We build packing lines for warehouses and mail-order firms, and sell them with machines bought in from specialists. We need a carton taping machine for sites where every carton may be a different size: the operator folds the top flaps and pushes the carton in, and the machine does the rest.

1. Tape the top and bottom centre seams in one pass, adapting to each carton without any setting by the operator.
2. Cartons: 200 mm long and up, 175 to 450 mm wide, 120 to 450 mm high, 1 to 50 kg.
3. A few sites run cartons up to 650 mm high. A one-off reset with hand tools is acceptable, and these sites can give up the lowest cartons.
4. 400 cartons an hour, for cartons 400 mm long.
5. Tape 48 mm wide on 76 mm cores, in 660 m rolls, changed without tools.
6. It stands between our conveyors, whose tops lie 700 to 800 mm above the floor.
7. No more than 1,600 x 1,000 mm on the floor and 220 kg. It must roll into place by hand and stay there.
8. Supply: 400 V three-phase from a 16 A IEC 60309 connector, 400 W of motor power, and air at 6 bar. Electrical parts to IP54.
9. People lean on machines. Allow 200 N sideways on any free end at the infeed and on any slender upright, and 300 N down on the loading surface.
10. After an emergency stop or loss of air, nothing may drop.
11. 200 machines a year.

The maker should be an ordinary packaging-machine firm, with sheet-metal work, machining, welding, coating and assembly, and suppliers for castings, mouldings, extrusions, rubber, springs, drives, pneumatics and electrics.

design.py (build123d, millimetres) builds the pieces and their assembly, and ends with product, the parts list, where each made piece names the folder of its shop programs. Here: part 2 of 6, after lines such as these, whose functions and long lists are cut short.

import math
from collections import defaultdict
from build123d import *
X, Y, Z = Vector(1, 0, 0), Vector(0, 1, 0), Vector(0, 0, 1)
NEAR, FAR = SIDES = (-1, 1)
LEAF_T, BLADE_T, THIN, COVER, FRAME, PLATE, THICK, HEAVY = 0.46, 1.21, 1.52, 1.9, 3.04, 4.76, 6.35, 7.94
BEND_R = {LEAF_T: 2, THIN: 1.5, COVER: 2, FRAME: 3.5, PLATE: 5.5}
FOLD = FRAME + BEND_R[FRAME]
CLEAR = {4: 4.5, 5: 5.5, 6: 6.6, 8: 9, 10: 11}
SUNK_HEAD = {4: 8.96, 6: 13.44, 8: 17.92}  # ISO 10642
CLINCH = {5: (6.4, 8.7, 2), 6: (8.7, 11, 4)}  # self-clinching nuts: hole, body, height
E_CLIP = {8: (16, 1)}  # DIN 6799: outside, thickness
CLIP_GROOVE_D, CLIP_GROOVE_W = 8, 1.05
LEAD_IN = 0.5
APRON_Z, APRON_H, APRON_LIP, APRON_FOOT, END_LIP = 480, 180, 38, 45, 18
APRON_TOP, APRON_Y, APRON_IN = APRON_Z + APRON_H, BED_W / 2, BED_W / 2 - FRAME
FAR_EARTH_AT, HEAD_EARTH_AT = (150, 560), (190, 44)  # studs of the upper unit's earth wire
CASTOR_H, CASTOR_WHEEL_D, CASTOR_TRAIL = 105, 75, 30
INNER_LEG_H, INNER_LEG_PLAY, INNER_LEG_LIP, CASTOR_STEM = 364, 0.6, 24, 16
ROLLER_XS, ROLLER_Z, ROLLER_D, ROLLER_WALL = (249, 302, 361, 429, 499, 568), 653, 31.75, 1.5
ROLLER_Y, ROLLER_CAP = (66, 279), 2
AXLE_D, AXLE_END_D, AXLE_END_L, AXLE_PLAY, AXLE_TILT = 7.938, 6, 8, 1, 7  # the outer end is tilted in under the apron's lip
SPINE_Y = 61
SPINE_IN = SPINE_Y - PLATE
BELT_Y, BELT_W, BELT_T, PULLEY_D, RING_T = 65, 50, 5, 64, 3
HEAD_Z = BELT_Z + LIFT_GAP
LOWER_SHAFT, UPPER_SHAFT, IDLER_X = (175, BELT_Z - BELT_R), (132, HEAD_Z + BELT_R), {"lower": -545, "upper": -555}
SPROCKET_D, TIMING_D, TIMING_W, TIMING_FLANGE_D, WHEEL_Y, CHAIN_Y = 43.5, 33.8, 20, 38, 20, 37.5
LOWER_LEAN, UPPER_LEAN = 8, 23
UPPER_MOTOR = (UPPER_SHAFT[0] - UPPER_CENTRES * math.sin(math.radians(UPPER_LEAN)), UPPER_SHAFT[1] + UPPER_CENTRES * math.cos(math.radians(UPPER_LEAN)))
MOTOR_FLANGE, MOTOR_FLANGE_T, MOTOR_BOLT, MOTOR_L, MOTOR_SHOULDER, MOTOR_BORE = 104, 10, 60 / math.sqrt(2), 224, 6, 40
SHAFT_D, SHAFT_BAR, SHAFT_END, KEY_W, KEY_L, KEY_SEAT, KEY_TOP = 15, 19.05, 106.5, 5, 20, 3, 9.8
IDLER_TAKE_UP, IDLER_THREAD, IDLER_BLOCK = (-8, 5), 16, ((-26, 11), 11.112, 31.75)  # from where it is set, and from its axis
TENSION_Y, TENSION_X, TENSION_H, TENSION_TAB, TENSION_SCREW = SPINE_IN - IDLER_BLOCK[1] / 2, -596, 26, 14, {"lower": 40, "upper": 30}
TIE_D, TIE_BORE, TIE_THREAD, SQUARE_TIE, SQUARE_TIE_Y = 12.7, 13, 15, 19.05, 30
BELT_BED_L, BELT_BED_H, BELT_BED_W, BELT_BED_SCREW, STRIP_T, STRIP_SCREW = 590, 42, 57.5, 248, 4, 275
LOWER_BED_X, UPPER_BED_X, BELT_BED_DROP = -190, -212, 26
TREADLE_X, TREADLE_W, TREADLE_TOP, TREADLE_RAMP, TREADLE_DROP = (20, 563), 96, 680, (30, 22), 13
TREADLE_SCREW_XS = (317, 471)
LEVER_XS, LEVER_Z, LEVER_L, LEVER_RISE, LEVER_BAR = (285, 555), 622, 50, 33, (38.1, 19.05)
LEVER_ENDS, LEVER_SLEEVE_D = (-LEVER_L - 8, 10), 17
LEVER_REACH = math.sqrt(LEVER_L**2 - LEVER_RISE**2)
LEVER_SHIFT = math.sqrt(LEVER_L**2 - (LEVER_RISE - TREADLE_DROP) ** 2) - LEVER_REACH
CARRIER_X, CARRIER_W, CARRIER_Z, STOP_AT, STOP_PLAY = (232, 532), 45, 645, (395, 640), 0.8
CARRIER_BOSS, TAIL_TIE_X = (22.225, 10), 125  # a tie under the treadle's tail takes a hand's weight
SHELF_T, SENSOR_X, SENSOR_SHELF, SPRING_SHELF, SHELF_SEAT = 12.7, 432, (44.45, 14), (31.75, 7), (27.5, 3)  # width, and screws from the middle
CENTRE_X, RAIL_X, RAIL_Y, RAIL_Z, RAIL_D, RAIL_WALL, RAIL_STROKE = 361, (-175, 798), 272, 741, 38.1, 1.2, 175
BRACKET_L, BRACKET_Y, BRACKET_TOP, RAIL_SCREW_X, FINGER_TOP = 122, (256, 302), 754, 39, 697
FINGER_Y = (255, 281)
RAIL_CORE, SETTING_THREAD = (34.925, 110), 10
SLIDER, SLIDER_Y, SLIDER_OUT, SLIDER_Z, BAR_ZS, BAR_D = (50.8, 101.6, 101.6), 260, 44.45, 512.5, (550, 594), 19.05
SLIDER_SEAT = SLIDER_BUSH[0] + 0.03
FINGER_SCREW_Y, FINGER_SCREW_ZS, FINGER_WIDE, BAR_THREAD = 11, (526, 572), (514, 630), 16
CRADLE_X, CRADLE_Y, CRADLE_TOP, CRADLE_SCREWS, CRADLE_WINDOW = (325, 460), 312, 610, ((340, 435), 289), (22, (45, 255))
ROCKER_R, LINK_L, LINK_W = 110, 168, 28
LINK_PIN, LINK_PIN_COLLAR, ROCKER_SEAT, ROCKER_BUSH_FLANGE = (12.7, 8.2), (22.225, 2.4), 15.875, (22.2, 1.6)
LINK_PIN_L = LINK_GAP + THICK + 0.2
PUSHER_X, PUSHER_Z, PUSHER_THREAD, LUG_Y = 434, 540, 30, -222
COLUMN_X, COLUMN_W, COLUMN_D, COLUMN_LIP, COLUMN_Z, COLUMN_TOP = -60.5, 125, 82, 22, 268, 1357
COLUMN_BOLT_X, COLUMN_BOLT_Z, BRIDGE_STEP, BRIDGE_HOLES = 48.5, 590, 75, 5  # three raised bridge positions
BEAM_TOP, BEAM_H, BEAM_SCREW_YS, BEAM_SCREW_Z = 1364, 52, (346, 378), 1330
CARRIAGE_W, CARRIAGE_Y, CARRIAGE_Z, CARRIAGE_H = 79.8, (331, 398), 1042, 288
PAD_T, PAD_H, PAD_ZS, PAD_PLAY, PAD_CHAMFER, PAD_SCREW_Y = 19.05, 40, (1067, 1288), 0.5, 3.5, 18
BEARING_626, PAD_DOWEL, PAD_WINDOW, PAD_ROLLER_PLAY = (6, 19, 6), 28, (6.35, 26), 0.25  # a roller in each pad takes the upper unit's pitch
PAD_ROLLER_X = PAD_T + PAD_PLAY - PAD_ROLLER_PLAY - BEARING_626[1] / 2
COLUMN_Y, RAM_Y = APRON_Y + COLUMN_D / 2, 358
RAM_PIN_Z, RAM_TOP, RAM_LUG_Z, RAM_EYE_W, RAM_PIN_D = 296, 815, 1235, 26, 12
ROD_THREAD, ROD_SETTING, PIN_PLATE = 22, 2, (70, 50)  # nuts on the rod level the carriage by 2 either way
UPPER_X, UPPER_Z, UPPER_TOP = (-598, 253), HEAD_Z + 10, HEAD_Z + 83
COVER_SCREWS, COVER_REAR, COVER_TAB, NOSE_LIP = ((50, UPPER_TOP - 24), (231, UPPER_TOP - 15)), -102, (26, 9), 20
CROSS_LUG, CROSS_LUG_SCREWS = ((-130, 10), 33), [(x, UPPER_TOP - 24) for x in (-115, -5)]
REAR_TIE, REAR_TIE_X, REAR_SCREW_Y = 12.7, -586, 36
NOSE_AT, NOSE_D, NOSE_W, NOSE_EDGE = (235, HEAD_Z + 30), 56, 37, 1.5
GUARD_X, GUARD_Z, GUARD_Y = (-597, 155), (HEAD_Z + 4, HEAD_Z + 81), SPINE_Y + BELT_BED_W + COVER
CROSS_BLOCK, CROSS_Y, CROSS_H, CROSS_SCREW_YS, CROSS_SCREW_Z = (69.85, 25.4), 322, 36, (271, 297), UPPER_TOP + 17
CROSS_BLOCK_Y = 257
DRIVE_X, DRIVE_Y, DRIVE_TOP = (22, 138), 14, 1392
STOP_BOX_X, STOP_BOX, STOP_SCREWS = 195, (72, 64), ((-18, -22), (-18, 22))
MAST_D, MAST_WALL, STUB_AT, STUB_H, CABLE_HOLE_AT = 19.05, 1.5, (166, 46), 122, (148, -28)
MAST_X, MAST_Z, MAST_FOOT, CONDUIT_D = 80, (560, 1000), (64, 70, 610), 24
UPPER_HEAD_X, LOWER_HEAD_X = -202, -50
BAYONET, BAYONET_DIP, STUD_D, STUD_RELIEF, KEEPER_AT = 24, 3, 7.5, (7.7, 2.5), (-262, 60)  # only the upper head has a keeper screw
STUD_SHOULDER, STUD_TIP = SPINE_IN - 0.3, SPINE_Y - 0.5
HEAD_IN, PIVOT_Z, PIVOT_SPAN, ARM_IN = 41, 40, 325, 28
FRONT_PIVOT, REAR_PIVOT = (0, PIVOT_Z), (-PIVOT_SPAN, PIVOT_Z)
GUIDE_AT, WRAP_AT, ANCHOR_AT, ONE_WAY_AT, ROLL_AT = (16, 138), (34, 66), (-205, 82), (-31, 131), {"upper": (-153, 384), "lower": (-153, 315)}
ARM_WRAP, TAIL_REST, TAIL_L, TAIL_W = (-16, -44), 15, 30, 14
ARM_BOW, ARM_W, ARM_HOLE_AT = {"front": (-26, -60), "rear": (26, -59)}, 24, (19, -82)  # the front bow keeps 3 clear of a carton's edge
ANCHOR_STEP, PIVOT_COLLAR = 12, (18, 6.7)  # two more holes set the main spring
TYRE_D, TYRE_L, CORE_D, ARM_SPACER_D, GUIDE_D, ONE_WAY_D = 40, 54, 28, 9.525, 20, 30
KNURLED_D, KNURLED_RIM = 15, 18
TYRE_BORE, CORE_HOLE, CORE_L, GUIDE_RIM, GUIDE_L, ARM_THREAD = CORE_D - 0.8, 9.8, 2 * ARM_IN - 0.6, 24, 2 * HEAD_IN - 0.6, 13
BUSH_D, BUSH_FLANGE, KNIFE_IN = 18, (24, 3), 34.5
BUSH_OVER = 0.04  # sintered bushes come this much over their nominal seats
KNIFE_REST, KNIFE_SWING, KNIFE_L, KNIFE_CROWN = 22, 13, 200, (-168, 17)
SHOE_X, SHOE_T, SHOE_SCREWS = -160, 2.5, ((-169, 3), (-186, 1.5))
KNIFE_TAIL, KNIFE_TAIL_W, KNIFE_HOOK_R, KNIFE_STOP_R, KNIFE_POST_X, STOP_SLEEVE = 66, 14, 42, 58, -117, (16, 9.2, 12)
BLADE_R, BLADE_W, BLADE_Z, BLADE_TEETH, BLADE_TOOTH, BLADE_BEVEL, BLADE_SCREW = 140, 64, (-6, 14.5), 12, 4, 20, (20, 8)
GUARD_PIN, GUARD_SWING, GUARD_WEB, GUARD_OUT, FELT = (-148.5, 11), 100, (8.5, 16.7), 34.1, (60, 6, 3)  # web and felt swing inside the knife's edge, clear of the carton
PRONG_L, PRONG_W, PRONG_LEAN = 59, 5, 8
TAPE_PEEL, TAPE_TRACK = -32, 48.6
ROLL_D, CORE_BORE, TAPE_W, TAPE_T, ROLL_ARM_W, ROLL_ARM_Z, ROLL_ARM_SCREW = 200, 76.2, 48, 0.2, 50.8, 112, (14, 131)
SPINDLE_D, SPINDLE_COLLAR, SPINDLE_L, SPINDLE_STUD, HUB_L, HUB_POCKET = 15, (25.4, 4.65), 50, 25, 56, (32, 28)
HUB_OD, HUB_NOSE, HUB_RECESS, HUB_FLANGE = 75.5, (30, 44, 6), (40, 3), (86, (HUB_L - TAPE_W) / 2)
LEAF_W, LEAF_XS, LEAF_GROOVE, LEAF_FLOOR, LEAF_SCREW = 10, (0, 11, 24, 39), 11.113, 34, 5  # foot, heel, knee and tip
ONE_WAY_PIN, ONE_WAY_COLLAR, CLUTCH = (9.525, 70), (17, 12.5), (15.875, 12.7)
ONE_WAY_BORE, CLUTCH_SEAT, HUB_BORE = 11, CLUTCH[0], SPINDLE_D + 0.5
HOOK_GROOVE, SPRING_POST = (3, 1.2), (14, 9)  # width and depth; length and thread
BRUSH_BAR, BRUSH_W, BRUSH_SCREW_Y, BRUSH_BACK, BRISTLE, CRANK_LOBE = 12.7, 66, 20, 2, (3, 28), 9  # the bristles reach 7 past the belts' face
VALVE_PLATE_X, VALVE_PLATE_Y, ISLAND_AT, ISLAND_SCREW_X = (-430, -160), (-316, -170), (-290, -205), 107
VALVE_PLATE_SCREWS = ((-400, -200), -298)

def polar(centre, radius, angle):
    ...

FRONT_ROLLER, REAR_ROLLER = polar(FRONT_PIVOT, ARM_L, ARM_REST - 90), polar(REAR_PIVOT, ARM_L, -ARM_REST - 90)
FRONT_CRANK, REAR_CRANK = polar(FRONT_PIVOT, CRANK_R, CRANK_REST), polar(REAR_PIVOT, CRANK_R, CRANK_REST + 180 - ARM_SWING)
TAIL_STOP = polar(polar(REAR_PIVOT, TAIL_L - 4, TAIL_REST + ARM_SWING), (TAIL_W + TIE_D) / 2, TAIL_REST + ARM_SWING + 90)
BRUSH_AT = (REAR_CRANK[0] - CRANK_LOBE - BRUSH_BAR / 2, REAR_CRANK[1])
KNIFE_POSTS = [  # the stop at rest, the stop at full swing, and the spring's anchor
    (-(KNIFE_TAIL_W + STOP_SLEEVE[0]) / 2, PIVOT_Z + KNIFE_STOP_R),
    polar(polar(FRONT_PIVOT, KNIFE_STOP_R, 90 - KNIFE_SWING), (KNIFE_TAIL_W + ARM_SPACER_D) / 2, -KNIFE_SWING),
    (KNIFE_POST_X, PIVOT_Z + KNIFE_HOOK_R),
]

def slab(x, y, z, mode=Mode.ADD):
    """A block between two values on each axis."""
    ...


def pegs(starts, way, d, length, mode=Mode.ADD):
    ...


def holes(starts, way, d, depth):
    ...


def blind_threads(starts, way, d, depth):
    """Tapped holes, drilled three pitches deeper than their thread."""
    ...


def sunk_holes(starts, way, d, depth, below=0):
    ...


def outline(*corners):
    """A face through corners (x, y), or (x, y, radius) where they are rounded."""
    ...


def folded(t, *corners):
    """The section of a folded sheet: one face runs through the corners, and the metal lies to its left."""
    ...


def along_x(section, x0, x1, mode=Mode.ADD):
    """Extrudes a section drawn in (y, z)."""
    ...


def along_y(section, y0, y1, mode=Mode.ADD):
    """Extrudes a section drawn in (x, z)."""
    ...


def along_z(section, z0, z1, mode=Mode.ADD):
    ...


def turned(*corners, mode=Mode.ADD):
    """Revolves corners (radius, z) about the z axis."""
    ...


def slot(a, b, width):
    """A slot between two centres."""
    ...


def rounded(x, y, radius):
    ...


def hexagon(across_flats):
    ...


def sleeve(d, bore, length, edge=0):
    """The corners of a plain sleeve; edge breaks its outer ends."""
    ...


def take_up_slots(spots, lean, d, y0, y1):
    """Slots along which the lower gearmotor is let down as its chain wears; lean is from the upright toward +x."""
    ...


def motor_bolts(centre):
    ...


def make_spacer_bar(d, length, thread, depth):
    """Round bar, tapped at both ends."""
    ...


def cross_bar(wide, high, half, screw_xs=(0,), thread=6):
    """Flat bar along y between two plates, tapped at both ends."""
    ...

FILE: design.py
def make_treadle_carrier():
    top, half = TREADLE_TOP - PLATE, CARRIER_W / 2
    (sx, sz), low = (STOP_AT[0], STOP_AT[1] - top), CARRIER_Z - top
    with BuildPart() as carrier:
        along_x(folded(FRAME, (half, sz - 12), (half, 0), (-half, 0), (-half, sz - 12)), *CARRIER_X)
        for end, x, run in ((CARRIER_X[0], sx - 14, -12), (CARRIER_X[1], sx + 14, 12)):
            along_y(outline((x, sz - 12), (x + run, low), (end, low), (end, sz - 12)), -half, half, Mode.SUBTRACT)
        holes([(x - LEVER_REACH, -half, LEVER_Z + LEVER_RISE - top) for x in LEVER_XS], Y, 8.3, CARRIER_W)
        lean = math.degrees(math.atan2(TREADLE_DROP, LEVER_SHIFT))
        along_y(slot(polar((sx, sz), STOP_PLAY, lean), polar((sx + LEVER_SHIFT, sz + TREADLE_DROP), -STOP_PLAY, lean), TIE_D + 2 * STOP_PLAY), -half, half, Mode.SUBTRACT)
        holes([(x, 0, 0) for x in TREADLE_SCREW_XS], -Z, CLEAR[6], FRAME)
    return carrier.part


def make_carrier_boss():  # takes a screw of the treadle; the first one also centres the spring
    d, high = CARRIER_BOSS
    with BuildPart() as boss:
        turned(*sleeve(d, 6, high))
    return boss.part


def make_treadle_lever():
    wide, high = LEVER_BAR
    with BuildPart() as lever:
        slab(LEVER_ENDS, (-wide / 2, wide / 2), (-high / 2, high / 2))
        holes([(0, -wide / 2, 0)], Y, TIE_BORE, wide)
        holes([(-LEVER_L, -wide / 2, 0)], Y, 7.97, wide)
    return lever.part


LEVER_SLEEVE_L = SPINE_IN - LEVER_BAR[0] / 2 - 0.3


def make_lever_sleeve():
    with BuildPart() as tube:
        turned(*sleeve(LEVER_SLEEVE_D, TIE_BORE, LEVER_SLEEVE_L))
    return tube.part


SENSOR_SCREWS, SENSOR_PORTS = [(SENSOR_X + s * 12, 0) for s in SIDES], [(SENSOR_X, s * 8) for s in SIDES]


def make_valve_shelf():
    wide, screw = SENSOR_SHELF
    with BuildPart() as shelf:
        cross_bar(wide, SHELF_T, SPINE_IN, (-screw, screw))
        holes([(x - SENSOR_X, y, SHELF_T / 2) for x, y in SENSOR_SCREWS], -Z, CLEAR[4], SHELF_T)
        holes([(x - SENSOR_X, y, SHELF_T / 2) for x, y in SENSOR_PORTS], -Z, 12, SHELF_T)
    return shelf.part


def make_spring_shelf():
    wide, screw = SPRING_SHELF
    with BuildPart() as shelf:
        cross_bar(wide, SHELF_T, SPINE_IN, (-screw, screw))
        holes([(0, 0, SHELF_T / 2)], -Z, *SHELF_SEAT)
    return shelf.part


def make_coil(spring):
    with BuildPart() as coil:
        turned(*sleeve(spring["outer"], spring["outer"] - 2 * spring["wire"], spring["fitted_length"]))
    return coil.part


# ---------------------------------------------------------------- centring rails

CRADLE_Z = APRON_Z + FRAME
FINGER_SCREWS = [(s * FINGER_SCREW_Y, z) for s in SIDES for z in FINGER_SCREW_ZS]


def make_cradle():
    """Origin: underside, under the rocker's pivot."""
    high = CRADLE_TOP - CRADLE_Z
    with BuildPart() as cradle:
        along_x(folded(PLATE, (-CRADLE_Y, high), (-CRADLE_Y, 0), (CRADLE_Y, 0), (CRADLE_Y, high)), CRADLE_X[0] - CENTRE_X, CRADLE_X[1] - CENTRE_X)
        holes([(0, -CRADLE_Y, z - CRADLE_Z) for z in BAR_ZS], Y, CLEAR[8], 2 * CRADLE_Y)
        holes([(PUSHER_X - CENTRE_X, CRADLE_Y, PUSHER_Z - CRADLE_Z)], -Y, PUSHER_THREAD + 0.5, PLATE)
        holes([(x - CENTRE_X, s * CRADLE_SCREWS[1], 0) for x in CRADLE_SCREWS[0] for s in SIDES], Z, CLEAR[8], PLATE)
        holes([(0, 0, 0)], Z, LINK_PIN[1], PLATE)
        rim, (inner, outer) = CRADLE_WINDOW
        for s in SIDES:
            along_z(rounded((CRADLE_X[0] - CENTRE_X + rim, CRADLE_X[1] - CENTRE_X - rim), (s * inner, s * outer), 10), 0, PLATE, Mode.SUBTRACT)
    return cradle.part


def make_guide_bar():
    return make_spacer_bar(BAR_D, 2 * (CRADLE_Y - PLATE), 8, BAR_THREAD)


SLIDER_ENDS = (SLIDER_OUT - SLIDER[1], SLIDER_OUT)


def make_slider():
    """Origin: its underside, at the link's pin; +y is outward."""
    wide, long, high = SLIDER
    with BuildPart() as slider:
        slab((-wide / 2, wide / 2), SLIDER_ENDS, (0, high))
        holes([(0, SLIDER_ENDS[0], z - SLIDER_Z) for z in BAR_ZS], Y, SLIDER_SEAT, long)
        holes([(-wide / 2, y, z - SLIDER_Z) for y, z in FINGER_SCREWS], X, CLEAR[8], wide)
        blind_threads([(0, 0, 0)], Z, 8, TIE_THREAD)
    return slider.part


def make_rocker():
    with BuildPart() as rocker:
        along_z(slot((-ROCKER_R, 0), (ROCKER_R, 0), LINK_W + 4), 0, THICK)
        holes([(0, 0, 0)], Z, ROCKER_SEAT, THICK)
        holes([(s * ROCKER_R, 0, 0) for s in SIDES], Z, 8, THICK)
    return rocker.part


def make_centring_link():
    with BuildPart() as link:
        along_z(slot((0, 0), (LINK_L, 0), LINK_W), 0, THICK)
        holes([(0, 0, 0), (LINK_L, 0, 0)], Z, ROCKER_SEAT, THICK)
    return link.part


def make_link_pin():  # an M8 screw clamps it on its collar
    (d, bore), (collar, high) = LINK_PIN, LINK_PIN_COLLAR
    with BuildPart() as pin:
        turned((bore / 2, 0), (collar / 2, 0), (collar / 2, high), (d / 2, high), (d / 2, LINK_PIN_L - 0.3), (d / 2 - 0.3, LINK_PIN_L), (bore / 2, LINK_PIN_L))
    return pin.part


def make_rod_lug():
    """Origin: on the finger's face, level with the piston rod."""
    front, reach = LUG_Y + SLIDER_Y, PUSHER_X - CENTRE_X - SLIDER[0] / 2 - THICK
    with BuildPart() as lug:
        along_z(folded(PLATE, (reach + 12, front), (0, front), (0, -FINGER_SCREW_Y - 11)), FINGER_WIDE[0] - PUSHER_Z, FINGER_SCREW_ZS[1] + 12 - PUSHER_Z)
        holes([(0, y, z - PUSHER_Z) for y, z in FINGER_SCREWS], X, CLEAR[8], PLATE)
        holes([(reach, front, 0)], -Y, CLEAR[10], PLATE)
    return lug.part


def make_finger():
    """Origin: its top edge, in line with the link's pin; +y is outward."""
    inner, outer, (low, wide) = FINGER_Y[0] - SLIDER_Y, FINGER_Y[1] - SLIDER_Y, (z - FINGER_TOP for z in FINGER_WIDE)
    with BuildPart() as finger:
        along_x(outline((-outer, low, 3), (outer, low, 3), (outer, -24, 12), (outer + 15, -8), (outer + 15, 0), (inner + 5, 0), (inner + 5, -8), (inner, -24), (inner, wide + 16, 10), (-outer, wide, 5)), 0, THICK)
        holes([(0, y, z - FINGER_TOP) for y, z in FINGER_SCREWS], X, CLEAR[8], THICK)
    return finger.part


def make_finger_plate():
    """Like bracket and saddle, its origin lies under the rail's axis."""
    with BuildPart() as plate:
        along_z(rounded((-BRACKET_L / 2, BRACKET_L / 2), (BRACKET_Y[0] - RAIL_Y, BRACKET_Y[1] - RAIL_Y - 2), 2), 0, PLATE)
    return plate.part


BRACKET_Z = FINGER_TOP + PLATE


def make_rail_bracket():
    inner, outer = BRACKET_Y[0] - RAIL_Y, BRACKET_Y[1] - RAIL_Y
    with BuildPart() as bracket:
        along_x(folded(PLATE, (inner, 0), (outer, 0), (outer, BRACKET_TOP - BRACKET_Z)), -BRACKET_L / 2, BRACKET_L / 2)
        holes([(s * RAIL_SCREW_X, outer, RAIL_Z - BRACKET_Z) for s in SIDES], -Y, CLEAR[8], PLATE)
    return bracket.part


SADDLE_Y = (BRACKET_Y[0] - RAIL_Y, BRACKET_Y[1] - RAIL_Y - PLATE)
SADDLE_H, SADDLE_LIP, SADDLE_AXIS, SADDLE_CHAMFER = BRACKET_TOP - BRACKET_Z - PLATE - 1, 22, RAIL_Z - BRACKET_Z - PLATE, 4


def make_rail_saddle():
    (inner, outer), r, half = SADDLE_Y, RAIL_D / 2, BRACKET_L / 2
    with BuildPart() as saddle:
        along_x(outline((inner, 0), (outer - SADDLE_CHAMFER, 0), (outer, SADDLE_CHAMFER), (outer, SADDLE_H), (r, SADDLE_H), (r, SADDLE_AXIS), (0, SADDLE_LIP), (inner, SADDLE_LIP)), -half, half)
        holes([(-half, 0, SADDLE_AXIS)], X, RAIL_D, BRACKET_L)
        holes([(s * RAIL_SCREW_X, outer, SADDLE_AXIS) for s in SIDES], -Y, CLEAR[8], outer)
    return saddle.part


def make_rail():
    """Along x, with its origin over the fingers; the screws come from +y."""
    with BuildPart() as rail:
        pegs([(RAIL_X[0] - CENTRE_X, 0, 0)], X, RAIL_D, RAIL_X[1] - RAIL_X[0])
        holes([(RAIL_X[0] - CENTRE_X, 0, 0)], X, RAIL_D - 2 * RAIL_WALL, RAIL_X[1] - RAIL_X[0])
        holes([(s * RAIL_SCREW_X, 0, 0) for s in SIDES], Y, CLEAR[8], RAIL_D)
    return rail.part


def make_rail_core():  # bonded to the tube's wall, against which the rail's screws draw it
    d, long = RAIL_CORE
    with BuildPart() as core:
        pegs([(-long / 2, 0, 0)], X, d, long)
        holes([(s * RAIL_SCREW_X, -d / 2, 0) for s in SIDES], Y, 8, d)
        blind_threads([(long / 2, 0, d / 3)], -X, 5, SETTING_THREAD)  # for the rod that pushes it in and turns it to the holes
    return core.part


# ---------------------------------------------------------------- portal and lift: +y is outward, from the apron's face


def make_column():
    half, lip = COLUMN_W / 2, COLUMN_W / 2 - COLUMN_LIP
    with BuildPart() as column:
        along_z(folded(FRAME, (lip, 0), (half, 0), (half, COLUMN_D), (-half, COLUMN_D), (-half, 0), (-lip, 0)), 0, COLUMN_TOP - COLUMN_Z)
        holes([(s * COLUMN_BOLT_X, 0, COLUMN_BOLT_Z - COLUMN_Z - k * BRIDGE_STEP) for s in SIDES for k in range(BRIDGE_HOLES)], Y, CLEAR[8], FRAME)
        holes([(-half, y - APRON_Y, BEAM_SCREW_Z - COLUMN_Z) for y in BEAM_SCREW_YS], X, CLEAR[8], COLUMN_W)
        holes([(0, COLUMN_D, RAM_PIN_Z - COLUMN_Z)], -Y, CLEAR[8], FRAME)
    return column.part


def make_clamp_plate():  # welded behind a lip of the column
    half = COLUMN_W / 2 - FOLD - 0.2 - COLUMN_BOLT_X
    with BuildPart() as plate:
        along_y(rounded((-half, half), (-(BRIDGE_HOLES - 1) * BRIDGE_STEP - 12, 12), 3), 0, HEAVY)
        holes([(0, 0, -k * BRIDGE_STEP) for k in range(BRIDGE_HOLES)], Y, 8, HEAVY)
    return plate.part


def make_nut_strip():  # welded under the top beam, it reaches into the column
    half, top = (BEAM_SCREW_YS[1] - BEAM_SCREW_YS[0]) / 2, BEAM_TOP - FRAME - BEAM_SCREW_Z
    with BuildPart() as strip:
        along_x(outline((-half - 10, -12, 3), (half + 10, -12, 3), (half + 10, top), (-half - 10, top)), 0, HEAVY)
        holes([(0, s * half, 0) for s in SIDES], X, 8, HEAVY)
    return strip.part


def make_pin_plate():  # spreads the cylinder pin's moment over the column's web
    wide, high = PIN_PLATE
    with BuildPart() as plate:
        along_z(rounded((-wide / 2, wide / 2), (-high / 2, high / 2), 5), 0, PLATE)
        holes([(0, 0, 0)], Z, CLEAR[8], PLATE)
    return plate.part


def make_top_beam():
    """Origin: middle of the top face."""
    half, end = COLUMN_W / 2 + FRAME, APRON_Y + COLUMN_D + FRAME + 0.3
    with BuildPart() as beam:
        along_y(folded(FRAME, (half, -BEAM_H), (half, 0), (-half, 0), (-half, -BEAM_H)), FOLD + 1 - end, end - FOLD - 1)
        along_x(folded(FRAME, (end, -BEAM_H), (end, 0), (-end, 0), (-end, -BEAM_H)), FOLD + 1 - half, half - FOLD - 1)
        for s in SIDES:  # the flanges run on into the corners
            slab((s * half, s * (half - FRAME)), (FRAME + 0.2 - end, end - FRAME - 0.2), (-BEAM_H, -FOLD - 1))
            slab((-half, half), (s * end, s * (end - FRAME)), (-BEAM_H, -FOLD - 1))
        holes([(-half, s * y, BEAM_SCREW_Z - BEAM_TOP) for s in SIDES for y in BEAM_SCREW_YS], X, CLEAR[8], 2 * half)
    return beam.part


def make_carriage():
    """Origin: middle of the web's lower outer edge."""
    half, deep = CARRIAGE_W / 2, CARRIAGE_Y[1] - CARRIAGE_Y[0]
    with BuildPart() as carriage:
        along_z(folded(FRAME, (-half, deep), (-half, 0), (half, 0), (half, deep)), 0, CARRIAGE_H)
        for z0, z1 in ((-72, -38), (26, 48)):
            along_y(rounded((-22, 22), (CROSS_SCREW_Z - CARRIAGE_Z + z0, CROSS_SCREW_Z - CARRIAGE_Z + z1), 3), 0, FRAME, Mode.SUBTRACT)
        holes([(-half, COLUMN_Y - CARRIAGE_Y[0] + s * PAD_SCREW_Y, z - CARRIAGE_Z) for z in PAD_ZS for s in SIDES], X, CLEAR[6], CARRIAGE_W)
    return carriage.part


def make_carriage_block():
    wide, high = CROSS_BLOCK
    with BuildPart() as block:
        slab((-wide / 2, wide / 2), (CROSS_BLOCK_Y - CARRIAGE_Y[0], 0), (-high / 2, high / 2))
        for s in SIDES:
            blind_threads([(s * wide / 2, y - CARRIAGE_Y[0], 0) for y in CROSS_SCREW_YS], -s * X, 8, 18)
    return block.part


def make_ram_lug():
    half = CARRIAGE_W / 2 - FRAME
    with BuildPart() as lug:
        slab((-half, half), (-24, 24), (0, THICK))
        holes([(0, RAM_Y - COLUMN_Y, 0)], Z, CLEAR[10], THICK)
    return lug.part


PAD_HALF = COLUMN_D / 2 - FRAME - PAD_PLAY
PAD_SECTION = [(0, -PAD_HALF), (PAD_T - PAD_CHAMFER, -PAD_HALF), (PAD_T, PAD_CHAMFER - PAD_HALF), (PAD_T, PAD_HALF - PAD_CHAMFER), (PAD_T - PAD_CHAMFER, PAD_HALF), (0, PAD_HALF)]

def make_slide_pad():
    with BuildPart() as pad:
        along_z(outline(*PAD_SECTION), -PAD_H / 2, PAD_H / 2)
        sunk_holes([(PAD_T, s * PAD_SCREW_Y, 0) for s in SIDES], -X, 6, PAD_T, 1)
        wide, long = PAD_WINDOW
        along_x(slot((0, (wide - long) / 2), (0, (long - wide) / 2), wide), 0, PAD_T, Mode.SUBTRACT)
        holes([(PAD_ROLLER_X, -PAD_HALF, 0)], Y, 5.97, PAD_HALF + PAD_SCREW_Y)  # the two screws shut the roller's dowel in
    return pad.part


RAM_PIN_Y = APRON_Y + COLUMN_D - FRAME - PLATE
RAM_PIN_COLLAR = RAM_PIN_Y - RAM_Y - RAM_EYE_W / 2 - 0.2
RAM_PIN_GROOVE = RAM_PIN_COLLAR + RAM_EYE_W + 0.4
RAM_PIN_BAR, RAM_PIN_L, RAM_PIN_PLAY = 22.225, RAM_PIN_GROOVE + 4, 0.06


def make_ram_pin():
    r, groove, end = (RAM_PIN_D - RAM_PIN_PLAY) / 2, CLIP_GROOVE_D / 2, RAM_PIN_L
    with BuildPart() as pin:
        turned((0, 0), (RAM_PIN_BAR / 2, 0), (RAM_PIN_BAR / 2, RAM_PIN_COLLAR), (r, RAM_PIN_COLLAR), (r, end - LEAD_IN), (r - LEAD_IN, end), (0, end))
        turned((groove, RAM_PIN_GROOVE), (r, RAM_PIN_GROOVE), (r, RAM_PIN_GROOVE + CLIP_GROOVE_W), (groove, RAM_PIN_GROOVE + CLIP_GROOVE_W), mode=Mode.SUBTRACT)
        blind_threads([(0, 0, 0)], Z, 8, TIE_THREAD)
    return pin.part


# ---------------------------------------------------------------- upper unit: z from the side plates' top edge


def make_nose_cover():
    half, nose, (tab, rim) = SPINE_IN, UPPER_X[1], COVER_TAB
    with BuildPart() as cover:
        along_y(folded(FRAME, (nose, -NOSE_LIP), (nose, 0), (COVER_REAR, 0)), -half, half)
        for x, z in COVER_SCREWS:  # tabs for the side plates' screws
            drop = UPPER_TOP - z + rim
            for s in SIDES:
                slab((x - tab / 2 - 2, x + tab / 2 + 2), (s * (half - FOLD - 2), s * half), (-FRAME, 0), Mode.SUBTRACT)
            along_x(folded(FRAME, (half, -drop), (half, 0), (-half, 0), (-half, -drop)), x - tab / 2, x + tab / 2)
            holes([(x, -half, z - UPPER_TOP)], Y, CLINCH[6][0], 2 * half)
        along_z(rounded((UPPER_SHAFT[0] - 46, DRIVE_X[1] - 1), (WHEEL_Y - 1, WHEEL_Y + 25), 2), -FRAME, 0, Mode.SUBTRACT)  # the toothed belt's way
        holes([(*STUB_AT, 0)], -Z, MAST_D - 2 * MAST_WALL, FRAME)
        holes([(*CABLE_HOLE_AT, 0)], -Z, 13, FRAME)
        holes([(*HEAD_EARTH_AT, 0)], -Z, CLEAR[5], FRAME)
        holes([(STOP_BOX_X + x, y, 0) for x, y in STOP_SCREWS], -Z, CLEAR[4], FRAME)
    return cover.part


def make_cross_member():
    half = CROSS_BLOCK[0] / 2 + FRAME
    with BuildPart() as member:
        along_y(folded(FRAME, (half, 0), (half, CROSS_H), (-half, CROSS_H), (-half, 0)), -CROSS_Y, CROSS_Y)
        for s in SIDES:
            slab((-half, half), (s * (CROSS_BLOCK_Y - 1), s * CROSS_Y), (0, 4), Mode.SUBTRACT)
        holes([(-half, s * y, CROSS_SCREW_Z - UPPER_TOP) for s in SIDES for y in CROSS_SCREW_YS], X, CLEAR[8], 2 * half)
    return member.part


CROSS_FLOOR_Y = (SPINE_Y + 1, CROSS_BLOCK_Y - 2)


def make_cross_floor():  # closes an arm of the cross member against twisting
    with BuildPart() as floor:
        slab((-CROSS_BLOCK[0] / 2, CROSS_BLOCK[0] / 2), CROSS_FLOOR_Y, (0, THIN))
    return floor.part


def make_cross_lug():  # hangs a side plate from the cross member
    (x0, x1), high = CROSS_LUG
    with BuildPart() as lug:
        along_y(outline((x0, -FRAME - high, 8), (x1, -FRAME - high, 8), (x1, -FRAME), (x0, -FRAME, 8)), 0, THICK)
        holes([(x, 0, z - UPPER_TOP) for x, z in CROSS_LUG_SCREWS], Y, 8, THICK)
    return lug.part


def make_drive_housing():
    (x0, x1), high = DRIVE_X, DRIVE_TOP - UPPER_TOP - COVER
    with BuildPart() as housing:
        along_z(folded(FRAME, (x0, SPINE_Y - COVER), (x0, DRIVE_Y), (x1, DRIVE_Y), (x1, SPINE_Y - COVER)), 0, high)
        holes([(UPPER_MOTOR[0], DRIVE_Y, UPPER_MOTOR[1] - UPPER_TOP)], Y, MOTOR_BORE, FRAME)
        holes([(x, DRIVE_Y, z - UPPER_TOP) for x, z in motor_bolts(UPPER_MOTOR)], Y, 10, FRAME)  # 1 of take-up for the toothed belt
    return housing.part


HOUSING_POST_AF, HOUSING_POST_L = 14.287, SPINE_Y - COVER - DRIVE_Y - FRAME
HOUSING_POSTS = [(UPPER_MOTOR[0] + a * MOTOR_BOLT, UPPER_MOTOR[1] + a * MOTOR_BOLT) for a in SIDES]


def make_housing_post():
    """A long nut for a gearmotor screw, which also carries the lid."""
    with BuildPart() as post:
        along_z(hexagon(HOUSING_POST_AF), 0, HOUSING_POST_L)
        blind_threads([(0, 0, 0)], Z, 8, 15)
        blind_threads([(0, 0, HOUSING_POST_L)], -Z, 6, 11)
    return post.part


def make_housing_lid():
    high = DRIVE_TOP - UPPER_TOP
    with BuildPart() as lid:
        along_x(folded(COVER, (SPINE_Y, 0.5), (SPINE_Y, high + 2), (DRIVE_Y - 1, high + 2)), *DRIVE_X)
        take_up_slots([(x, z - UPPER_TOP) for x, z in HOUSING_POSTS], -UPPER_LEAN, CLEAR[6], SPINE_Y - COVER, SPINE_Y)
    return lid.part


def make_belt_guard(side):
    (x0, x1), (low, top) = GUARD_X, (z - UPPER_TOP for z in GUARD_Z)
    fold = COVER + BEND_R[COVER]
    with BuildPart() as guard:
        along_x(folded(COVER, (GUARD_Y, low), (GUARD_Y, top), (BELT_Y, top)), x0 + fold + 1, x1)
        along_y(folded(COVER, (x0 + 3 * fold, top), (x0, top), (x0, top - 38)), BELT_Y, GUARD_Y - fold - 1)
        slab((x0, x0 + fold + 1), (GUARD_Y - COVER, GUARD_Y), (low, top - fold - 1))
        along_y(outline((x1, low + 26), (x1 - 18, low), (x1, low)), GUARD_Y - COVER, GUARD_Y, Mode.SUBTRACT)
        along_y(outline((x0, low + 24), (x0, low + 14, 14), (x0 + 30, low, 40), (x0 + 44, low), (x0 + 44, low - 1), (x0 - 1, low - 1), (x0 - 1, low + 24)), GUARD_Y - COVER, GUARD_Y, Mode.SUBTRACT)
        holes([(UPPER_BED_X + s * BELT_BED_SCREW, GUARD_Y, HEAD_Z + BELT_T + STRIP_T + BELT_BED_DROP - UPPER_TOP) for s in SIDES], -Y, CLEAR[6], COVER)
        if side == NEAR:
            mirror(about=Plane.XZ, mode=Mode.REPLACE)
        else:
            keeper = [(UPPER_HEAD_X + KEEPER_AT[0] - shift, HEAD_Z + KEEPER_AT[1] - UPPER_TOP) for shift in IDLER_TAKE_UP]
            along_y(slot(*keeper, 13), GUARD_Y - COVER, GUARD_Y, Mode.SUBTRACT)  # for the tape head's keeper screw
    return guard.part


def make_rear_cover():
    with BuildPart() as cover:
        along_y(folded(COVER, (IDLER_X["upper"] - 2, 0), (TENSION_X - COVER, 0), (TENSION_X - COVER, UPPER_SHAFT[1] - 13 - UPPER_TOP)), 0.3 - SPINE_IN, SPINE_IN - 0.3)
        holes([(TENSION_X, s * TENSION_Y, UPPER_SHAFT[1] - UPPER_TOP) for s in SIDES], -X, CLEAR[6], COVER)
        holes([(REAR_TIE_X, s * REAR_SCREW_Y, 0) for s in SIDES], -Z, CLEAR[5], COVER)
    return cover.part


def make_nose_roller():
    with BuildPart() as roller:
        turned(*sleeve(NOSE_D, TIE_BORE, NOSE_W, NOSE_EDGE))
    return roller.part


def make_mast():
    with BuildPart() as mast:
        turned(*sleeve(MAST_D, MAST_D - 2 * MAST_WALL, MAST_Z[1] - MAST_Z[0]))
    return mast.part


def make_mast_foot():
    wide, high, _ = MAST_FOOT
    with BuildPart() as foot:
        along_y(rounded((-wide / 2, wide / 2), (-high / 2, high / 2), 5), 0, PLATE)
        holes([(s * (wide / 2 - 10), 0, 0) for s in SIDES], Y, CLEAR[6], PLATE)
    return foot.part


STUB_WINDOW = (12, 40)


def make_short_mast():
    with BuildPart() as mast:
        turned(*sleeve(MAST_D, MAST_D - 2 * MAST_WALL, STUB_H))
        holes([(0, 0, STUB_WINDOW[1])], Y, STUB_WINDOW[0], MAST_D)  # the stop button's cable leaves here
    return mast.part


# ---------------------------------------------------------------- tape head

PIVOTS, HEAD_SHAFTS = [FRONT_PIVOT, REAR_PIVOT], [GUIDE_AT, WRAP_AT, ANCHOR_AT, TAIL_STOP]
ROLL_ARM_SCREWS = [(ROLL_AT["upper"][0] + s * ROLL_ARM_SCREW[0], ROLL_ARM_SCREW[1]) for s in SIDES]


def make_head_plate(side):
    """The far plate carries the roll arm and the one-way roller, the near one the knife's stops and spring."""
    rear, tail = -PIVOT_SPAN - 18, BRUSH_AT[0] - 8
    top = [(44, 150, 8), (-192, 150, 8), (-222, 98, 10)] if side == FAR else [(44, 100), (20, 164, 13), (-27, 98, 10), (-222, 98, 10)]
    with BuildPart() as plate:
        along_y(outline((tail, 4, 3), (44, 4, 10), *top, (rear, 76, 6), (rear, 21, 2), (tail, 21, 3)), 0, FRAME)
        holes([(x, 0, z) for x, z in PIVOTS], Y, 10.2, FRAME)
        holes([(x, 0, z) for x, z in HEAD_SHAFTS + [BRUSH_AT] + [(ANCHOR_AT[0] + s * ANCHOR_STEP, ANCHOR_AT[1]) for s in SIDES]], Y, CLEAR[6], FRAME)
        if side == FAR:
            holes([(x, 0, z) for x, z in ROLL_ARM_SCREWS + [ONE_WAY_AT, KEEPER_AT]], Y, CLEAR[6], FRAME)
        else:
            holes([(x, 0, z) for x, z in KNIFE_POSTS], Y, CLEAR[5], FRAME)
    return plate.part


def hook_groove(d, z):
    """Keeps a tension spring's hook in its place."""
    wide, deep = HOOK_GROOVE
    turned((d / 2 - deep, z - wide / 2), (d / 2, z - wide / 2), (d / 2, z + wide / 2), (d / 2 - deep, z + wide / 2), mode=Mode.SUBTRACT)


def make_head_shaft():
    with BuildPart() as shaft:
        add(make_spacer_bar(TIE_D, 2 * HEAD_IN, 6, TIE_THREAD))
        hook_groove(TIE_D, HEAD_IN)
    return shaft.part


SPRING_POST_HOOK = HEAD_IN - KNIFE_IN - FRAME / 2


def make_spring_post():
    length, thread = SPRING_POST
    with BuildPart() as post:
        turned(*sleeve(ARM_SPACER_D, 0, length, LEAD_IN))
        hook_groove(ARM_SPACER_D, SPRING_POST_HOOK)
        blind_threads([(0, 0, 0)], Z, 5, thread)
    return post.part


def make_stop_sleeve():  # takes the knife's blow
    with BuildPart() as tube:
        turned(*sleeve(*STOP_SLEEVE))
    return tube.part


SPIGOT_END = HEAD_IN + FRAME - 0.4


def make_pivot_shaft():
    """Its plain spigots locate the head's plates, nuts on its M10 ends clamp them, and its studs lie in the side plates."""
    (relief, wide), shoulder, tip, stud = STUD_RELIEF, STUD_SHOULDER, STUD_TIP, STUD_D / 2
    seat = [(TIE_D / 2, HEAD_IN), (5, HEAD_IN), (5, SPIGOT_END), (relief / 2, SPIGOT_END), (relief / 2, SPIGOT_END + wide), (5, SPIGOT_END + wide)]
    half = [*seat, (5, shoulder + stud - 5), (stud, shoulder), (stud, tip - LEAD_IN), (stud - LEAD_IN, tip), (0, tip)]
    with BuildPart() as shaft:
        turned(*[(r, -z) for r, z in half[::-1]], *half)
    return shaft.part


def make_pivot_collar():  # keeps the rear arm in the middle
    with BuildPart() as collar:
        turned(*sleeve(PIVOT_COLLAR[0], TIE_BORE, PIVOT_COLLAR[1]))
    return collar.part


def make_roller_pin():
    return make_spacer_bar(ARM_SPACER_D, 2 * ARM_IN, 4, ARM_THREAD)


def make_arm_spacer():
    with BuildPart() as spacer:
        add(make_spacer_bar(ARM_SPACER_D, 2 * ARM_IN, 5, ARM_THREAD))
        hook_groove(ARM_SPACER_D, ARM_IN)
    return spacer.part


def make_waisted_roller(rim, d, bore, length):
    """Its waist keeps the tape in line."""
    z0, z1 = (length - TAPE_TRACK) / 2, (length + TAPE_TRACK) / 2
    with BuildPart() as roller:
        turned(*sleeve(rim, bore, length, LEAD_IN))
        turned((d / 2, z0), (rim / 2, z0), (rim / 2, z1), (d / 2, z1), mode=Mode.SUBTRACT)
    return roller.part


def make_knurled_roller():  # the adhesive runs on its knurl
    return make_waisted_roller(KNURLED_RIM, KNURLED_D, CORE_HOLE, CORE_L)


def make_brush_bar():
    with BuildPart() as bar:
        slab((-BRUSH_BAR / 2, BRUSH_BAR / 2), (-HEAD_IN, HEAD_IN), (-BRUSH_BAR / 2, BRUSH_BAR / 2))
        for s in SIDES:
            blind_threads([(0, s * HEAD_IN, 0)], -s * Y, 6, 11)
        holes([(0, s * BRUSH_SCREW_Y, BRUSH_BAR / 2) for s in SIDES], -Z, 4, BRUSH_BAR)
    return bar.part


def from_pivot(point, pivot):
    return point[0] - pivot[0], point[1] - pivot[1]


ARM_FINGER = ((-23, -62), -50, 8)  # the tape finger's tabs: middle, slope, width


def make_arm_cheek(front, side):
    """Origin: the pivot. The roller's screw lies flush, so that the other head's prongs pass it on low cartons."""
    pivot = FRONT_PIVOT if front else REAR_PIVOT
    roller, crank = from_pivot(FRONT_ROLLER if front else REAR_ROLLER, pivot), from_pivot(FRONT_CRANK if front else REAR_CRANK, pivot)
    with BuildPart() as cheek:
        with BuildSketch(Plane.XZ):
            with BuildLine():
                spine = ThreePointArc((0, 0), ARM_BOW["front" if front else "rear"], roller)
            SlotArc(spine, ARM_W)
            Circle(15)
            add(slot((0, 0), crank, 2 * CRANK_LOBE))
            if not front:
                add(slot((0, 0), polar((0, 0), TAIL_L, TAIL_REST), TAIL_W))
            else:
                with Locations(ARM_WRAP):
                    Circle(8)
                with Locations(ARM_FINGER[0]):
                    Rectangle(ARM_FINGER[2] + 0.2, FRAME + 0.2, rotation=ARM_FINGER[1], mode=Mode.SUBTRACT)
        extrude(amount=-FRAME)
        holes([(0, 0, 0)], Y, BUSH_D, FRAME)
        holes([(x, 0, z) for x, z in (crank, ARM_WRAP if front else ARM_HOLE_AT)], Y, CLEAR[5], FRAME)
        sunk_holes([(roller[0], FRAME * (side == FAR), roller[1])], -side * Y, 4, FRAME)
    return cheek.part


def make_tape_finger():
    tab = ARM_FINGER[2] / 2
    with BuildPart() as finger:
        slab((-tab, tab), (-ARM_IN - FRAME, ARM_IN + FRAME), (-FRAME / 2, FRAME / 2))
        along_z(outline((-tab - 2, -ARM_IN), (tab + 2, -ARM_IN), (tab + 14, -8, 3), (tab + 14, 8, 3), (tab + 2, ARM_IN), (-tab - 2, ARM_IN)), -FRAME / 2, FRAME / 2)
    return finger.part


def make_roller_core():
    with BuildPart() as core:
        turned(*sleeve(CORE_D, CORE_HOLE, CORE_L, LEAD_IN))
    return core.part


def make_roller_tyre():
    with BuildPart() as tyre:
        turned(*sleeve(TYRE_D, TYRE_BORE, TYRE_L))
    return tyre.part


ARM_LINK_L, ARM_LINK_W = math.dist(FRONT_CRANK, REAR_CRANK), 12
LINK_BUSH, LINK_BUSH_BORE = (12.7, KNIFE_IN - ARM_IN - FRAME, 8, FRAME + 0.2), 5.2


def make_arm_link():
    with BuildPart() as link:
        with BuildSketch(Plane.XZ):
            add(slot((0, 0), (-ARM_LINK_L, 0), ARM_LINK_W))
            with Locations((0, 0), (-ARM_LINK_L, 0)):
                Circle(8)
        extrude(amount=-FRAME)
        holes([(0, 0, 0), (-ARM_LINK_L, 0, 0)], Y, LINK_BUSH[2] + 0.2, FRAME)
    return link.part


def make_link_bush():
    collar, high, d, long = LINK_BUSH
    with BuildPart() as bush:
        turned((LINK_BUSH_BORE / 2, 0), (collar / 2, 0), (collar / 2, high), (d / 2, high), (d / 2, high + long), (LINK_BUSH_BORE / 2, high + long))
    return bush.part


KNIFE_SHAPE = [(0, 15), (*KNIFE_CROWN, 12), (-KNIFE_L - 3, 3, 3), (-KNIFE_L - 3, -4, 3), (0, -15)]


def make_knife_cheek(side):
    """Origin: the pivot, with the arm along -x. Its lower edge rides on the carton; the near one has a tail for spring and stops."""
    half, hook = KNIFE_TAIL_W / 2, polar((0, 0), KNIFE_HOOK_R, 90 - KNIFE_REST)
    with BuildPart() as cheek:
        with BuildSketch(Plane.XZ):
            add(outline(*KNIFE_SHAPE))
            Circle(15)
            if side == NEAR:
                flank = [(14, 0), (half, KNIFE_HOOK_R - 6), (half, KNIFE_TAIL, 3)]
                add(Rot(0, 0, -KNIFE_REST) * outline(*flank, *[(-x, *rest) for x, *rest in flank[::-1]]))
            with Locations((-90, 2), (-112, 3)):
                Circle(5, mode=Mode.SUBTRACT)
        extrude(amount=-FRAME)
        holes([(0, 0, 0)], Y, BUSH_D, FRAME)
        holes([(GUARD_PIN[0], 0, GUARD_PIN[1])], Y, 5.97, FRAME)
        holes([(x, 0, z) for x, z in SHOE_SCREWS], Y, 4, FRAME)
        if side == NEAR:
            holes([(hook[0], 0, hook[1])], Y, 5, FRAME)
    return cheek.part


def make_knife_shoe(side):
    """Widens the tip of a knife cheek where it rides on the carton."""
    with BuildPart() as shoe:
        with BuildSketch(Plane.XZ):
            add(outline(*KNIFE_SHAPE))
            add(outline((SHOE_X, -20), (SHOE_X, 20), (-2 * KNIFE_L, 20), (-2 * KNIFE_L, -20)), mode=Mode.INTERSECT)
        extrude(amount=-SHOE_T)
        sunk_holes([(x, SHOE_T * (side == FAR), z) for x, z in SHOE_SCREWS], -side * Y, 4, SHOE_T)
    return shoe.part


def make_blade_bar():
    with BuildPart() as bar:
        slab((0, PLATE), (-KNIFE_IN, KNIFE_IN), (2 * BLADE_SCREW[1] - BLADE_Z[1], BLADE_Z[1]))
        holes([(0, s * BLADE_SCREW[0], BLADE_SCREW[1]) for s in SIDES], X, 4, PLATE)
    return bar.part


def make_blade():
    """Flat on its back, with the teeth toward -x."""
    (tip, back), half, step = BLADE_Z, BLADE_W / 2, BLADE_W / BLADE_TEETH
    teeth = [(tip + BLADE_TOOTH * (1 - k % 2), k * step / 2 - half) for k in range(2 * BLADE_TEETH + 1)]
    with BuildPart() as blade:
        along_z(outline(*teeth, (back, half), (back, -half)), 0, BLADE_T)
        along_y(outline((tip, 0), (tip + BLADE_T / math.tan(math.radians(BLADE_BEVEL)), BLADE_T), (tip, BLADE_T)), -half, half, Mode.SUBTRACT)
        holes([(BLADE_SCREW[1], s * BLADE_SCREW[0], 0) for s in SIDES], Z, CLEAR[4], BLADE_T)
    return blade.part


FELT_X = -BLADE_R - BLADE_T - FELT[2] - GUARD_PIN[0]


def make_blade_guard():
    """Origin: its pin. The prongs point along -z, and the web faces the blade at +x."""
    (top, bottom), fold = GUARD_WEB, THIN + BEND_R[THIN]
    root, tip = FELT_X - fold, polar((0, 0), PRONG_L - PRONG_W / 2, PRONG_LEAN - 90)
    with BuildPart() as guard:
        along_z(folded(THIN, (0, -GUARD_OUT), (FELT_X, -GUARD_OUT), (FELT_X, GUARD_OUT), (0, GUARD_OUT)), -bottom, -top)
        for y in (-GUARD_OUT, GUARD_OUT - THIN):
            along_y(outline((-5.5, 5.5, 5), (5.5, 5.5, 5), (5.5, -5.5, 3), (root, -5.5), (root, -bottom - 4), (root - PRONG_W, -bottom - 4), (-5.5, -top)), y, y + THIN)
            along_y(slot((root - PRONG_W / 2, -bottom - 4), tip, PRONG_W), y, y + THIN)
        holes([(0, -GUARD_OUT, 0)], Y, 6.3, 2 * GUARD_OUT)
    return guard.part


def make_oil_felt():
    with BuildPart() as felt:
        slab((0, FELT[2]), (-FELT[0] / 2, FELT[0] / 2), (-FELT[1], 0))
    return felt.part


def make_guide_roller():
    return make_waisted_roller(GUIDE_RIM, GUIDE_D, TIE_BORE, GUIDE_L)


def make_one_way_roller():  # knurled for the adhesive side; a clutch in one end and a bush in the other
    with BuildPart() as roller:
        turned(*sleeve(ONE_WAY_D, ONE_WAY_BORE, 2 * ARM_IN, LEAD_IN))
        holes([(0, 0, 0)], Z, CLUTCH_SEAT, CLUTCH[1])
        holes([(0, 0, 2 * ARM_IN)], -Z, CLUTCH_SEAT, CLUTCH[1])
    return roller.part


def make_one_way_pin():  # the clutch's raceway
    return make_spacer_bar(*ONE_WAY_PIN, 6, TIE_THREAD)


def make_one_way_collar():
    with BuildPart() as collar:
        turned(*sleeve(ONE_WAY_COLLAR[0], CORE_HOLE, ONE_WAY_COLLAR[1]))
    return collar.part


SPINDLE_RELIEF = (6, 2.5)


def make_roll_spindle():  # its M8 stud takes the nut that sets the brake
    (collar, high), r, (relief, wide), end = SPINDLE_COLLAR, SPINDLE_D / 2, SPINDLE_RELIEF, SPINDLE_L + SPINDLE_STUD
    stud = [(relief / 2, SPINDLE_L), (relief / 2, SPINDLE_L + wide), (4, SPINDLE_L + wide), (4, end - 1), (3, end), (0, end)]
    with BuildPart() as spindle:
        turned((0, 0), (collar / 2, 0), (collar / 2, high), (r, high), (r, SPINDLE_L - LEAD_IN), (r - LEAD_IN, SPINDLE_L), *stud)
        blind_threads([(0, 0, 0)], Z, 8, TIE_THREAD)
    return spindle.part


def make_roll_arm(level):
    """Origin: the roll's axis."""
    half, (roll_x, roll_z) = ROLL_ARM_W / 2, ROLL_AT[level]
    with BuildPart() as arm:
        along_y(outline((-half, ROLL_ARM_Z - roll_z, 4), (half, ROLL_ARM_Z - roll_z, 4), (half, half, 20), (-half, half, 20)), 0, THICK)
        holes([(0, 0, 0)], Y, CLEAR[8], THICK)
        holes([(x - roll_x, 0, z - roll_z) for x, z in ROLL_ARM_SCREWS], Y, 6, THICK)
    return arm.part


LEAF_Z = HUB_L - HUB_NOSE[2] - 1
LEAF_GROOVE_END = LEAF_Z - LEAF_XS[-1] + 1


def make_roll_hub():
    """Takes a 3 inch tape core: two sprung leaves grip the card, and the flange centres the tape."""
    r, bore, (flange, thick), (wide, long, high) = HUB_OD / 2, HUB_BORE / 2, HUB_FLANGE, HUB_NOSE
    with BuildPart() as hub:
        turned((bore, 0), (flange / 2, 0), (flange / 2, thick), (r, thick), (r, HUB_L - 1), (r - 1, HUB_L), (bore, HUB_L))
        holes([(0, 0, HUB_L)], -Z, *HUB_POCKET)
        holes([(0, 0, HUB_L)], -Z, *HUB_RECESS)
        with BuildSketch(Plane.XY.offset(HUB_L)):  # a diamond nose
            Circle(r + 1)
            add(outline((wide, 0), (0, long), (-wide, 0), (0, -long)), mode=Mode.SUBTRACT)
        extrude(amount=-high, mode=Mode.SUBTRACT)
        for s in SIDES:
            along_x(slot((0, LEAF_GROOVE_END), (0, HUB_L), LEAF_GROOVE), *sorted((s * LEAF_FLOOR, s * r)), Mode.SUBTRACT)
            blind_threads([(s * LEAF_FLOOR, 0, LEAF_Z - LEAF_SCREW)], -s * X, 4, 11)
    return hub.part


def make_hub_leaf():
    """Origin: under the end of its foot, on the floor of the hub's groove."""
    foot, heel, knee, tip = LEAF_XS
    with BuildPart() as leaf:
        along_y(folded(LEAF_T, (foot, 0), (heel, 0), (knee, CORE_BORE / 2 - LEAF_FLOOR - LEAF_T - 0.1), (tip, 0)), -LEAF_W / 2, LEAF_W / 2)
        holes([(LEAF_SCREW, 0, 0)], Z, CLEAR[4], LEAF_T)
    return leaf.part


def make_brake_cap():
    with BuildPart() as cap:
        turned(*sleeve(28, CLEAR[8], FRAME))
    return cap.part


def make_brake_felt():
    with BuildPart() as felt:
        turned(*sleeve(28, HUB_BORE, 2))
    return felt.part


# ---------------------------------------------------------------- valve plate


def make_valve_plate():
    with BuildPart() as plate:
        along_z(rounded(VALVE_PLATE_X, VALVE_PLATE_Y, 8), 0, FRAME)
        holes([(x, VALVE_PLATE_SCREWS[1], 0) for x in VALVE_PLATE_SCREWS[0]], Z, CLEAR[6], FRAME)
        holes([(ISLAND_AT[0] + s * ISLAND_SCREW_X, ISLAND_AT[1], 0) for s in SIDES], Z, CLEAR[5], FRAME)
    return plate.part


# ---------------------------------------------------------------- bought: standard parts

HEADS = {
    "ISO7380": {4: (7.6, 2.2, 2.5), 5: (9.5, 2.75, 3), 6: (10.5, 3.3, 4), 8: (14, 4.4, 5)},
    "ISO4762": {4: (7, 4, 3), 5: (8.5, 5, 4), 6: (10, 6, 5), 8: (13, 8, 6)},
    "ISO10642": {4: (SUNK_HEAD[4], 0, 2.5), 6: (SUNK_HEAD[6], 0, 4), 8: (SUNK_HEAD[8], 0, 5)},
}
SPANNER = {8: 13, 10: 16}  # ISO 4017
LOCK_NUTS = {4: (7, 3.2, 5), 5: (8, 4.7, 6.2), 6: (10, 5.2, 7), 8: (13, 6.8, 9.2)}  # ISO 10511
WELD_NUT = (17, 8)  # DIN 928 M10


def make_socket_screw(standard, d, length):
    head, high, key = HEADS[standard][d]
    shank = [(0, -length), (0.4 * d, -length), (d / 2, 0.1 * d - length)]
    with BuildPart() as screw:
        if standard == "ISO7380":
            turned(*shank, (d / 2, 0), (head / 2, 0), (head / 2, 0.15 * high), (0.44 * head, 0.45 * high), (0.34 * head, 0.78 * high), (0.62 * key, high), (0, high))
        elif standard == "ISO4762":
            turned(*shank, (d / 2, 0), (head / 2, 0), (head / 2, 0.9 * high), (0.45 * head, high), (0, high))
        else:
            turned(*shank, (d / 2, (d - head) / 2), (head / 2, 0), (0, 0))
        along_z(hexagon(key), high - 0.4 * d, high, Mode.SUBTRACT)
    return screw.part


def make_hex_bolt(d, length):
    with BuildPart() as bolt:
        pegs([(0, 0, 0)], -Z, d, length)
        along_z(hexagon(SPANNER[d]), 0, 0.64 * d)
    return bolt.part


def make_coach_bolt():
    with BuildPart() as bolt:
        turned((0, -20), (4, -20), (4, 0), (10, 0), (10, 0.8), (7.5, 2.8), (4, 4), (0, 4.4))
        slab((-4.1, 4.1), (-4.1, 4.1), (-5, 0))
    return bolt.part


def make_nut(d, across_flats, high):
    with BuildPart() as nut:
        along_z(hexagon(across_flats), 0, high)
        holes([(0, 0, 0)], Z, d, high)
    return nut.part


def make_lock_nut(d):
    across_flats, high, total = LOCK_NUTS[d]
    with BuildPart() as nut:
        along_z(hexagon(across_flats), 0, high)
        turned((0, high), (0.47 * across_flats, high), (0.4 * across_flats, total), (0, total))
        holes([(0, 0, 0)], Z, d, total)
    return nut.part


def make_clinch_nut(d):
    hole, body, high = CLINCH[d]
    with BuildPart() as nut:
        turned((d / 2, -0.9), (hole / 2, -0.9), (hole / 2, 0), (body / 2, 0), (body / 2, high), (d / 2, high))
    return nut.part


def make_weld_nut():
    wide, high = WELD_NUT
    with BuildPart() as nut:
        along_z(rounded((-wide / 2, wide / 2), (-wide / 2, wide / 2), 2), 0, high)
        holes([(0, 0, 0)], Z, 10, high)
    return nut.part


def make_ring(bore, d, length, edge=0):
    """A washer, a plain bush, a spacer or a dowel."""
    with BuildPart() as ring:
        turned(*sleeve(d, bore, length, edge))
    return ring.part


def make_e_clip():
    d, t = E_CLIP[CLIP_GROOVE_D]
    with BuildPart() as clip:
        turned(*sleeve(d, CLIP_GROOVE_D, t))
        along_z(outline((0, -3.4), (d, -5), (d, 5), (0, 3.4)), 0, t, Mode.SUBTRACT)
    return clip.part


def make_bearing_ring(size, outer):
    bore, d, wide = size
    race = bore + 0.32 * (d - bore)
    return make_ring(race + 0.5, d, wide, 0.3) if outer else make_ring(bore, race, wide)


def make_key():
    with BuildPart() as key:
        along_x(slot((0, (KEY_W - KEY_L) / 2), (0, (KEY_L - KEY_W) / 2), KEY_W), SHAFT_D / 2 - KEY_SEAT, SHAFT_D / 2 - KEY_SEAT + KEY_W)
    return key.part


def make_flanged_bush(bore, seat, length, flange):
    """Origin: under its flange."""
    r, (rim, t) = (seat + BUSH_OVER) / 2, flange
    with BuildPart() as bush:
        turned((bore / 2, -length), (r, -length), (r, 0), (rim / 2, 0), (rim / 2, t), (bore / 2, t))
    return bush.part


def make_grommet(hole, bore):
    with BuildPart() as grommet:
        r, lip = hole / 2, hole / 2 + 0.5
        turned((bore / 2, -FRAME - 2.5), (r - 0.5, -FRAME - 2.5), (lip, -FRAME - 1), (lip, -FRAME), (r, -FRAME), (r, 0), (r + 2, 0), (r + 2, 2), (bore / 2, 2))
    return grommet.part

def make_gland():
    with BuildPart() as gland:
        turned((4, -8), (8, -8), (8, 0), (7.6, 0), (7.6, 7), (10.6, 7), (10.6, 19), (7.6, 25), (4, 25))
        along_z(hexagon(19), 0, 3.5)
        holes([(0, 0, -8)], Z, 8, 33)
    return gland.part


def make_rail_plug():
    bore = RAIL_D / 2 - RAIL_WALL + 0.04
    ribs = [corner for z in (-14, -9.5, -5) for corner in ((bore - 1, z), (bore, z + 1.5), (bore, z + 2.5), (bore - 1, z + 2.5))]
    with BuildPart() as plug:
        turned((0, 0), (bore - 3, 0), (bore - 3, -14), *ribs, (bore - 1, 0), (RAIL_D / 2, 0), (RAIL_D / 2, 2), (RAIL_D / 2 - 1.5, 3.5), (0, 4))
    return plug.part


def make_roller_end():
    r, bore, plug = ROLLER_D / 2, AXLE_D / 2 + 0.1, ROLLER_D / 2 - ROLLER_WALL + 0.04
    with BuildPart() as end:
        turned((bore, -14), (plug - 1, -14), (plug, -12), (plug, 0), (r, 0), (r, ROLLER_CAP), (r - 3, ROLLER_CAP), (r - 3, -1), (bore + 2.5, -1), (bore + 2.5, 4), (bore, 4))
        with PolarLocations((bore + r) / 2, 4):
            with Locations((0, 0, 0.5)):
                Box(r - bore - 4, 1.6, 3)
    return end.part


# ---------------------------------------------------------------- bought: castors


def make_castor_stem():
    with BuildPart() as stem:
        turned((0, 84), (11, 84), (11, 88), (6, 88), (6, 98), (23, 98), (23, 102), (19, CASTOR_H), (5, CASTOR_H), (5, CASTOR_H + CASTOR_STEM), (0, CASTOR_H + CASTOR_STEM))
    return stem.part
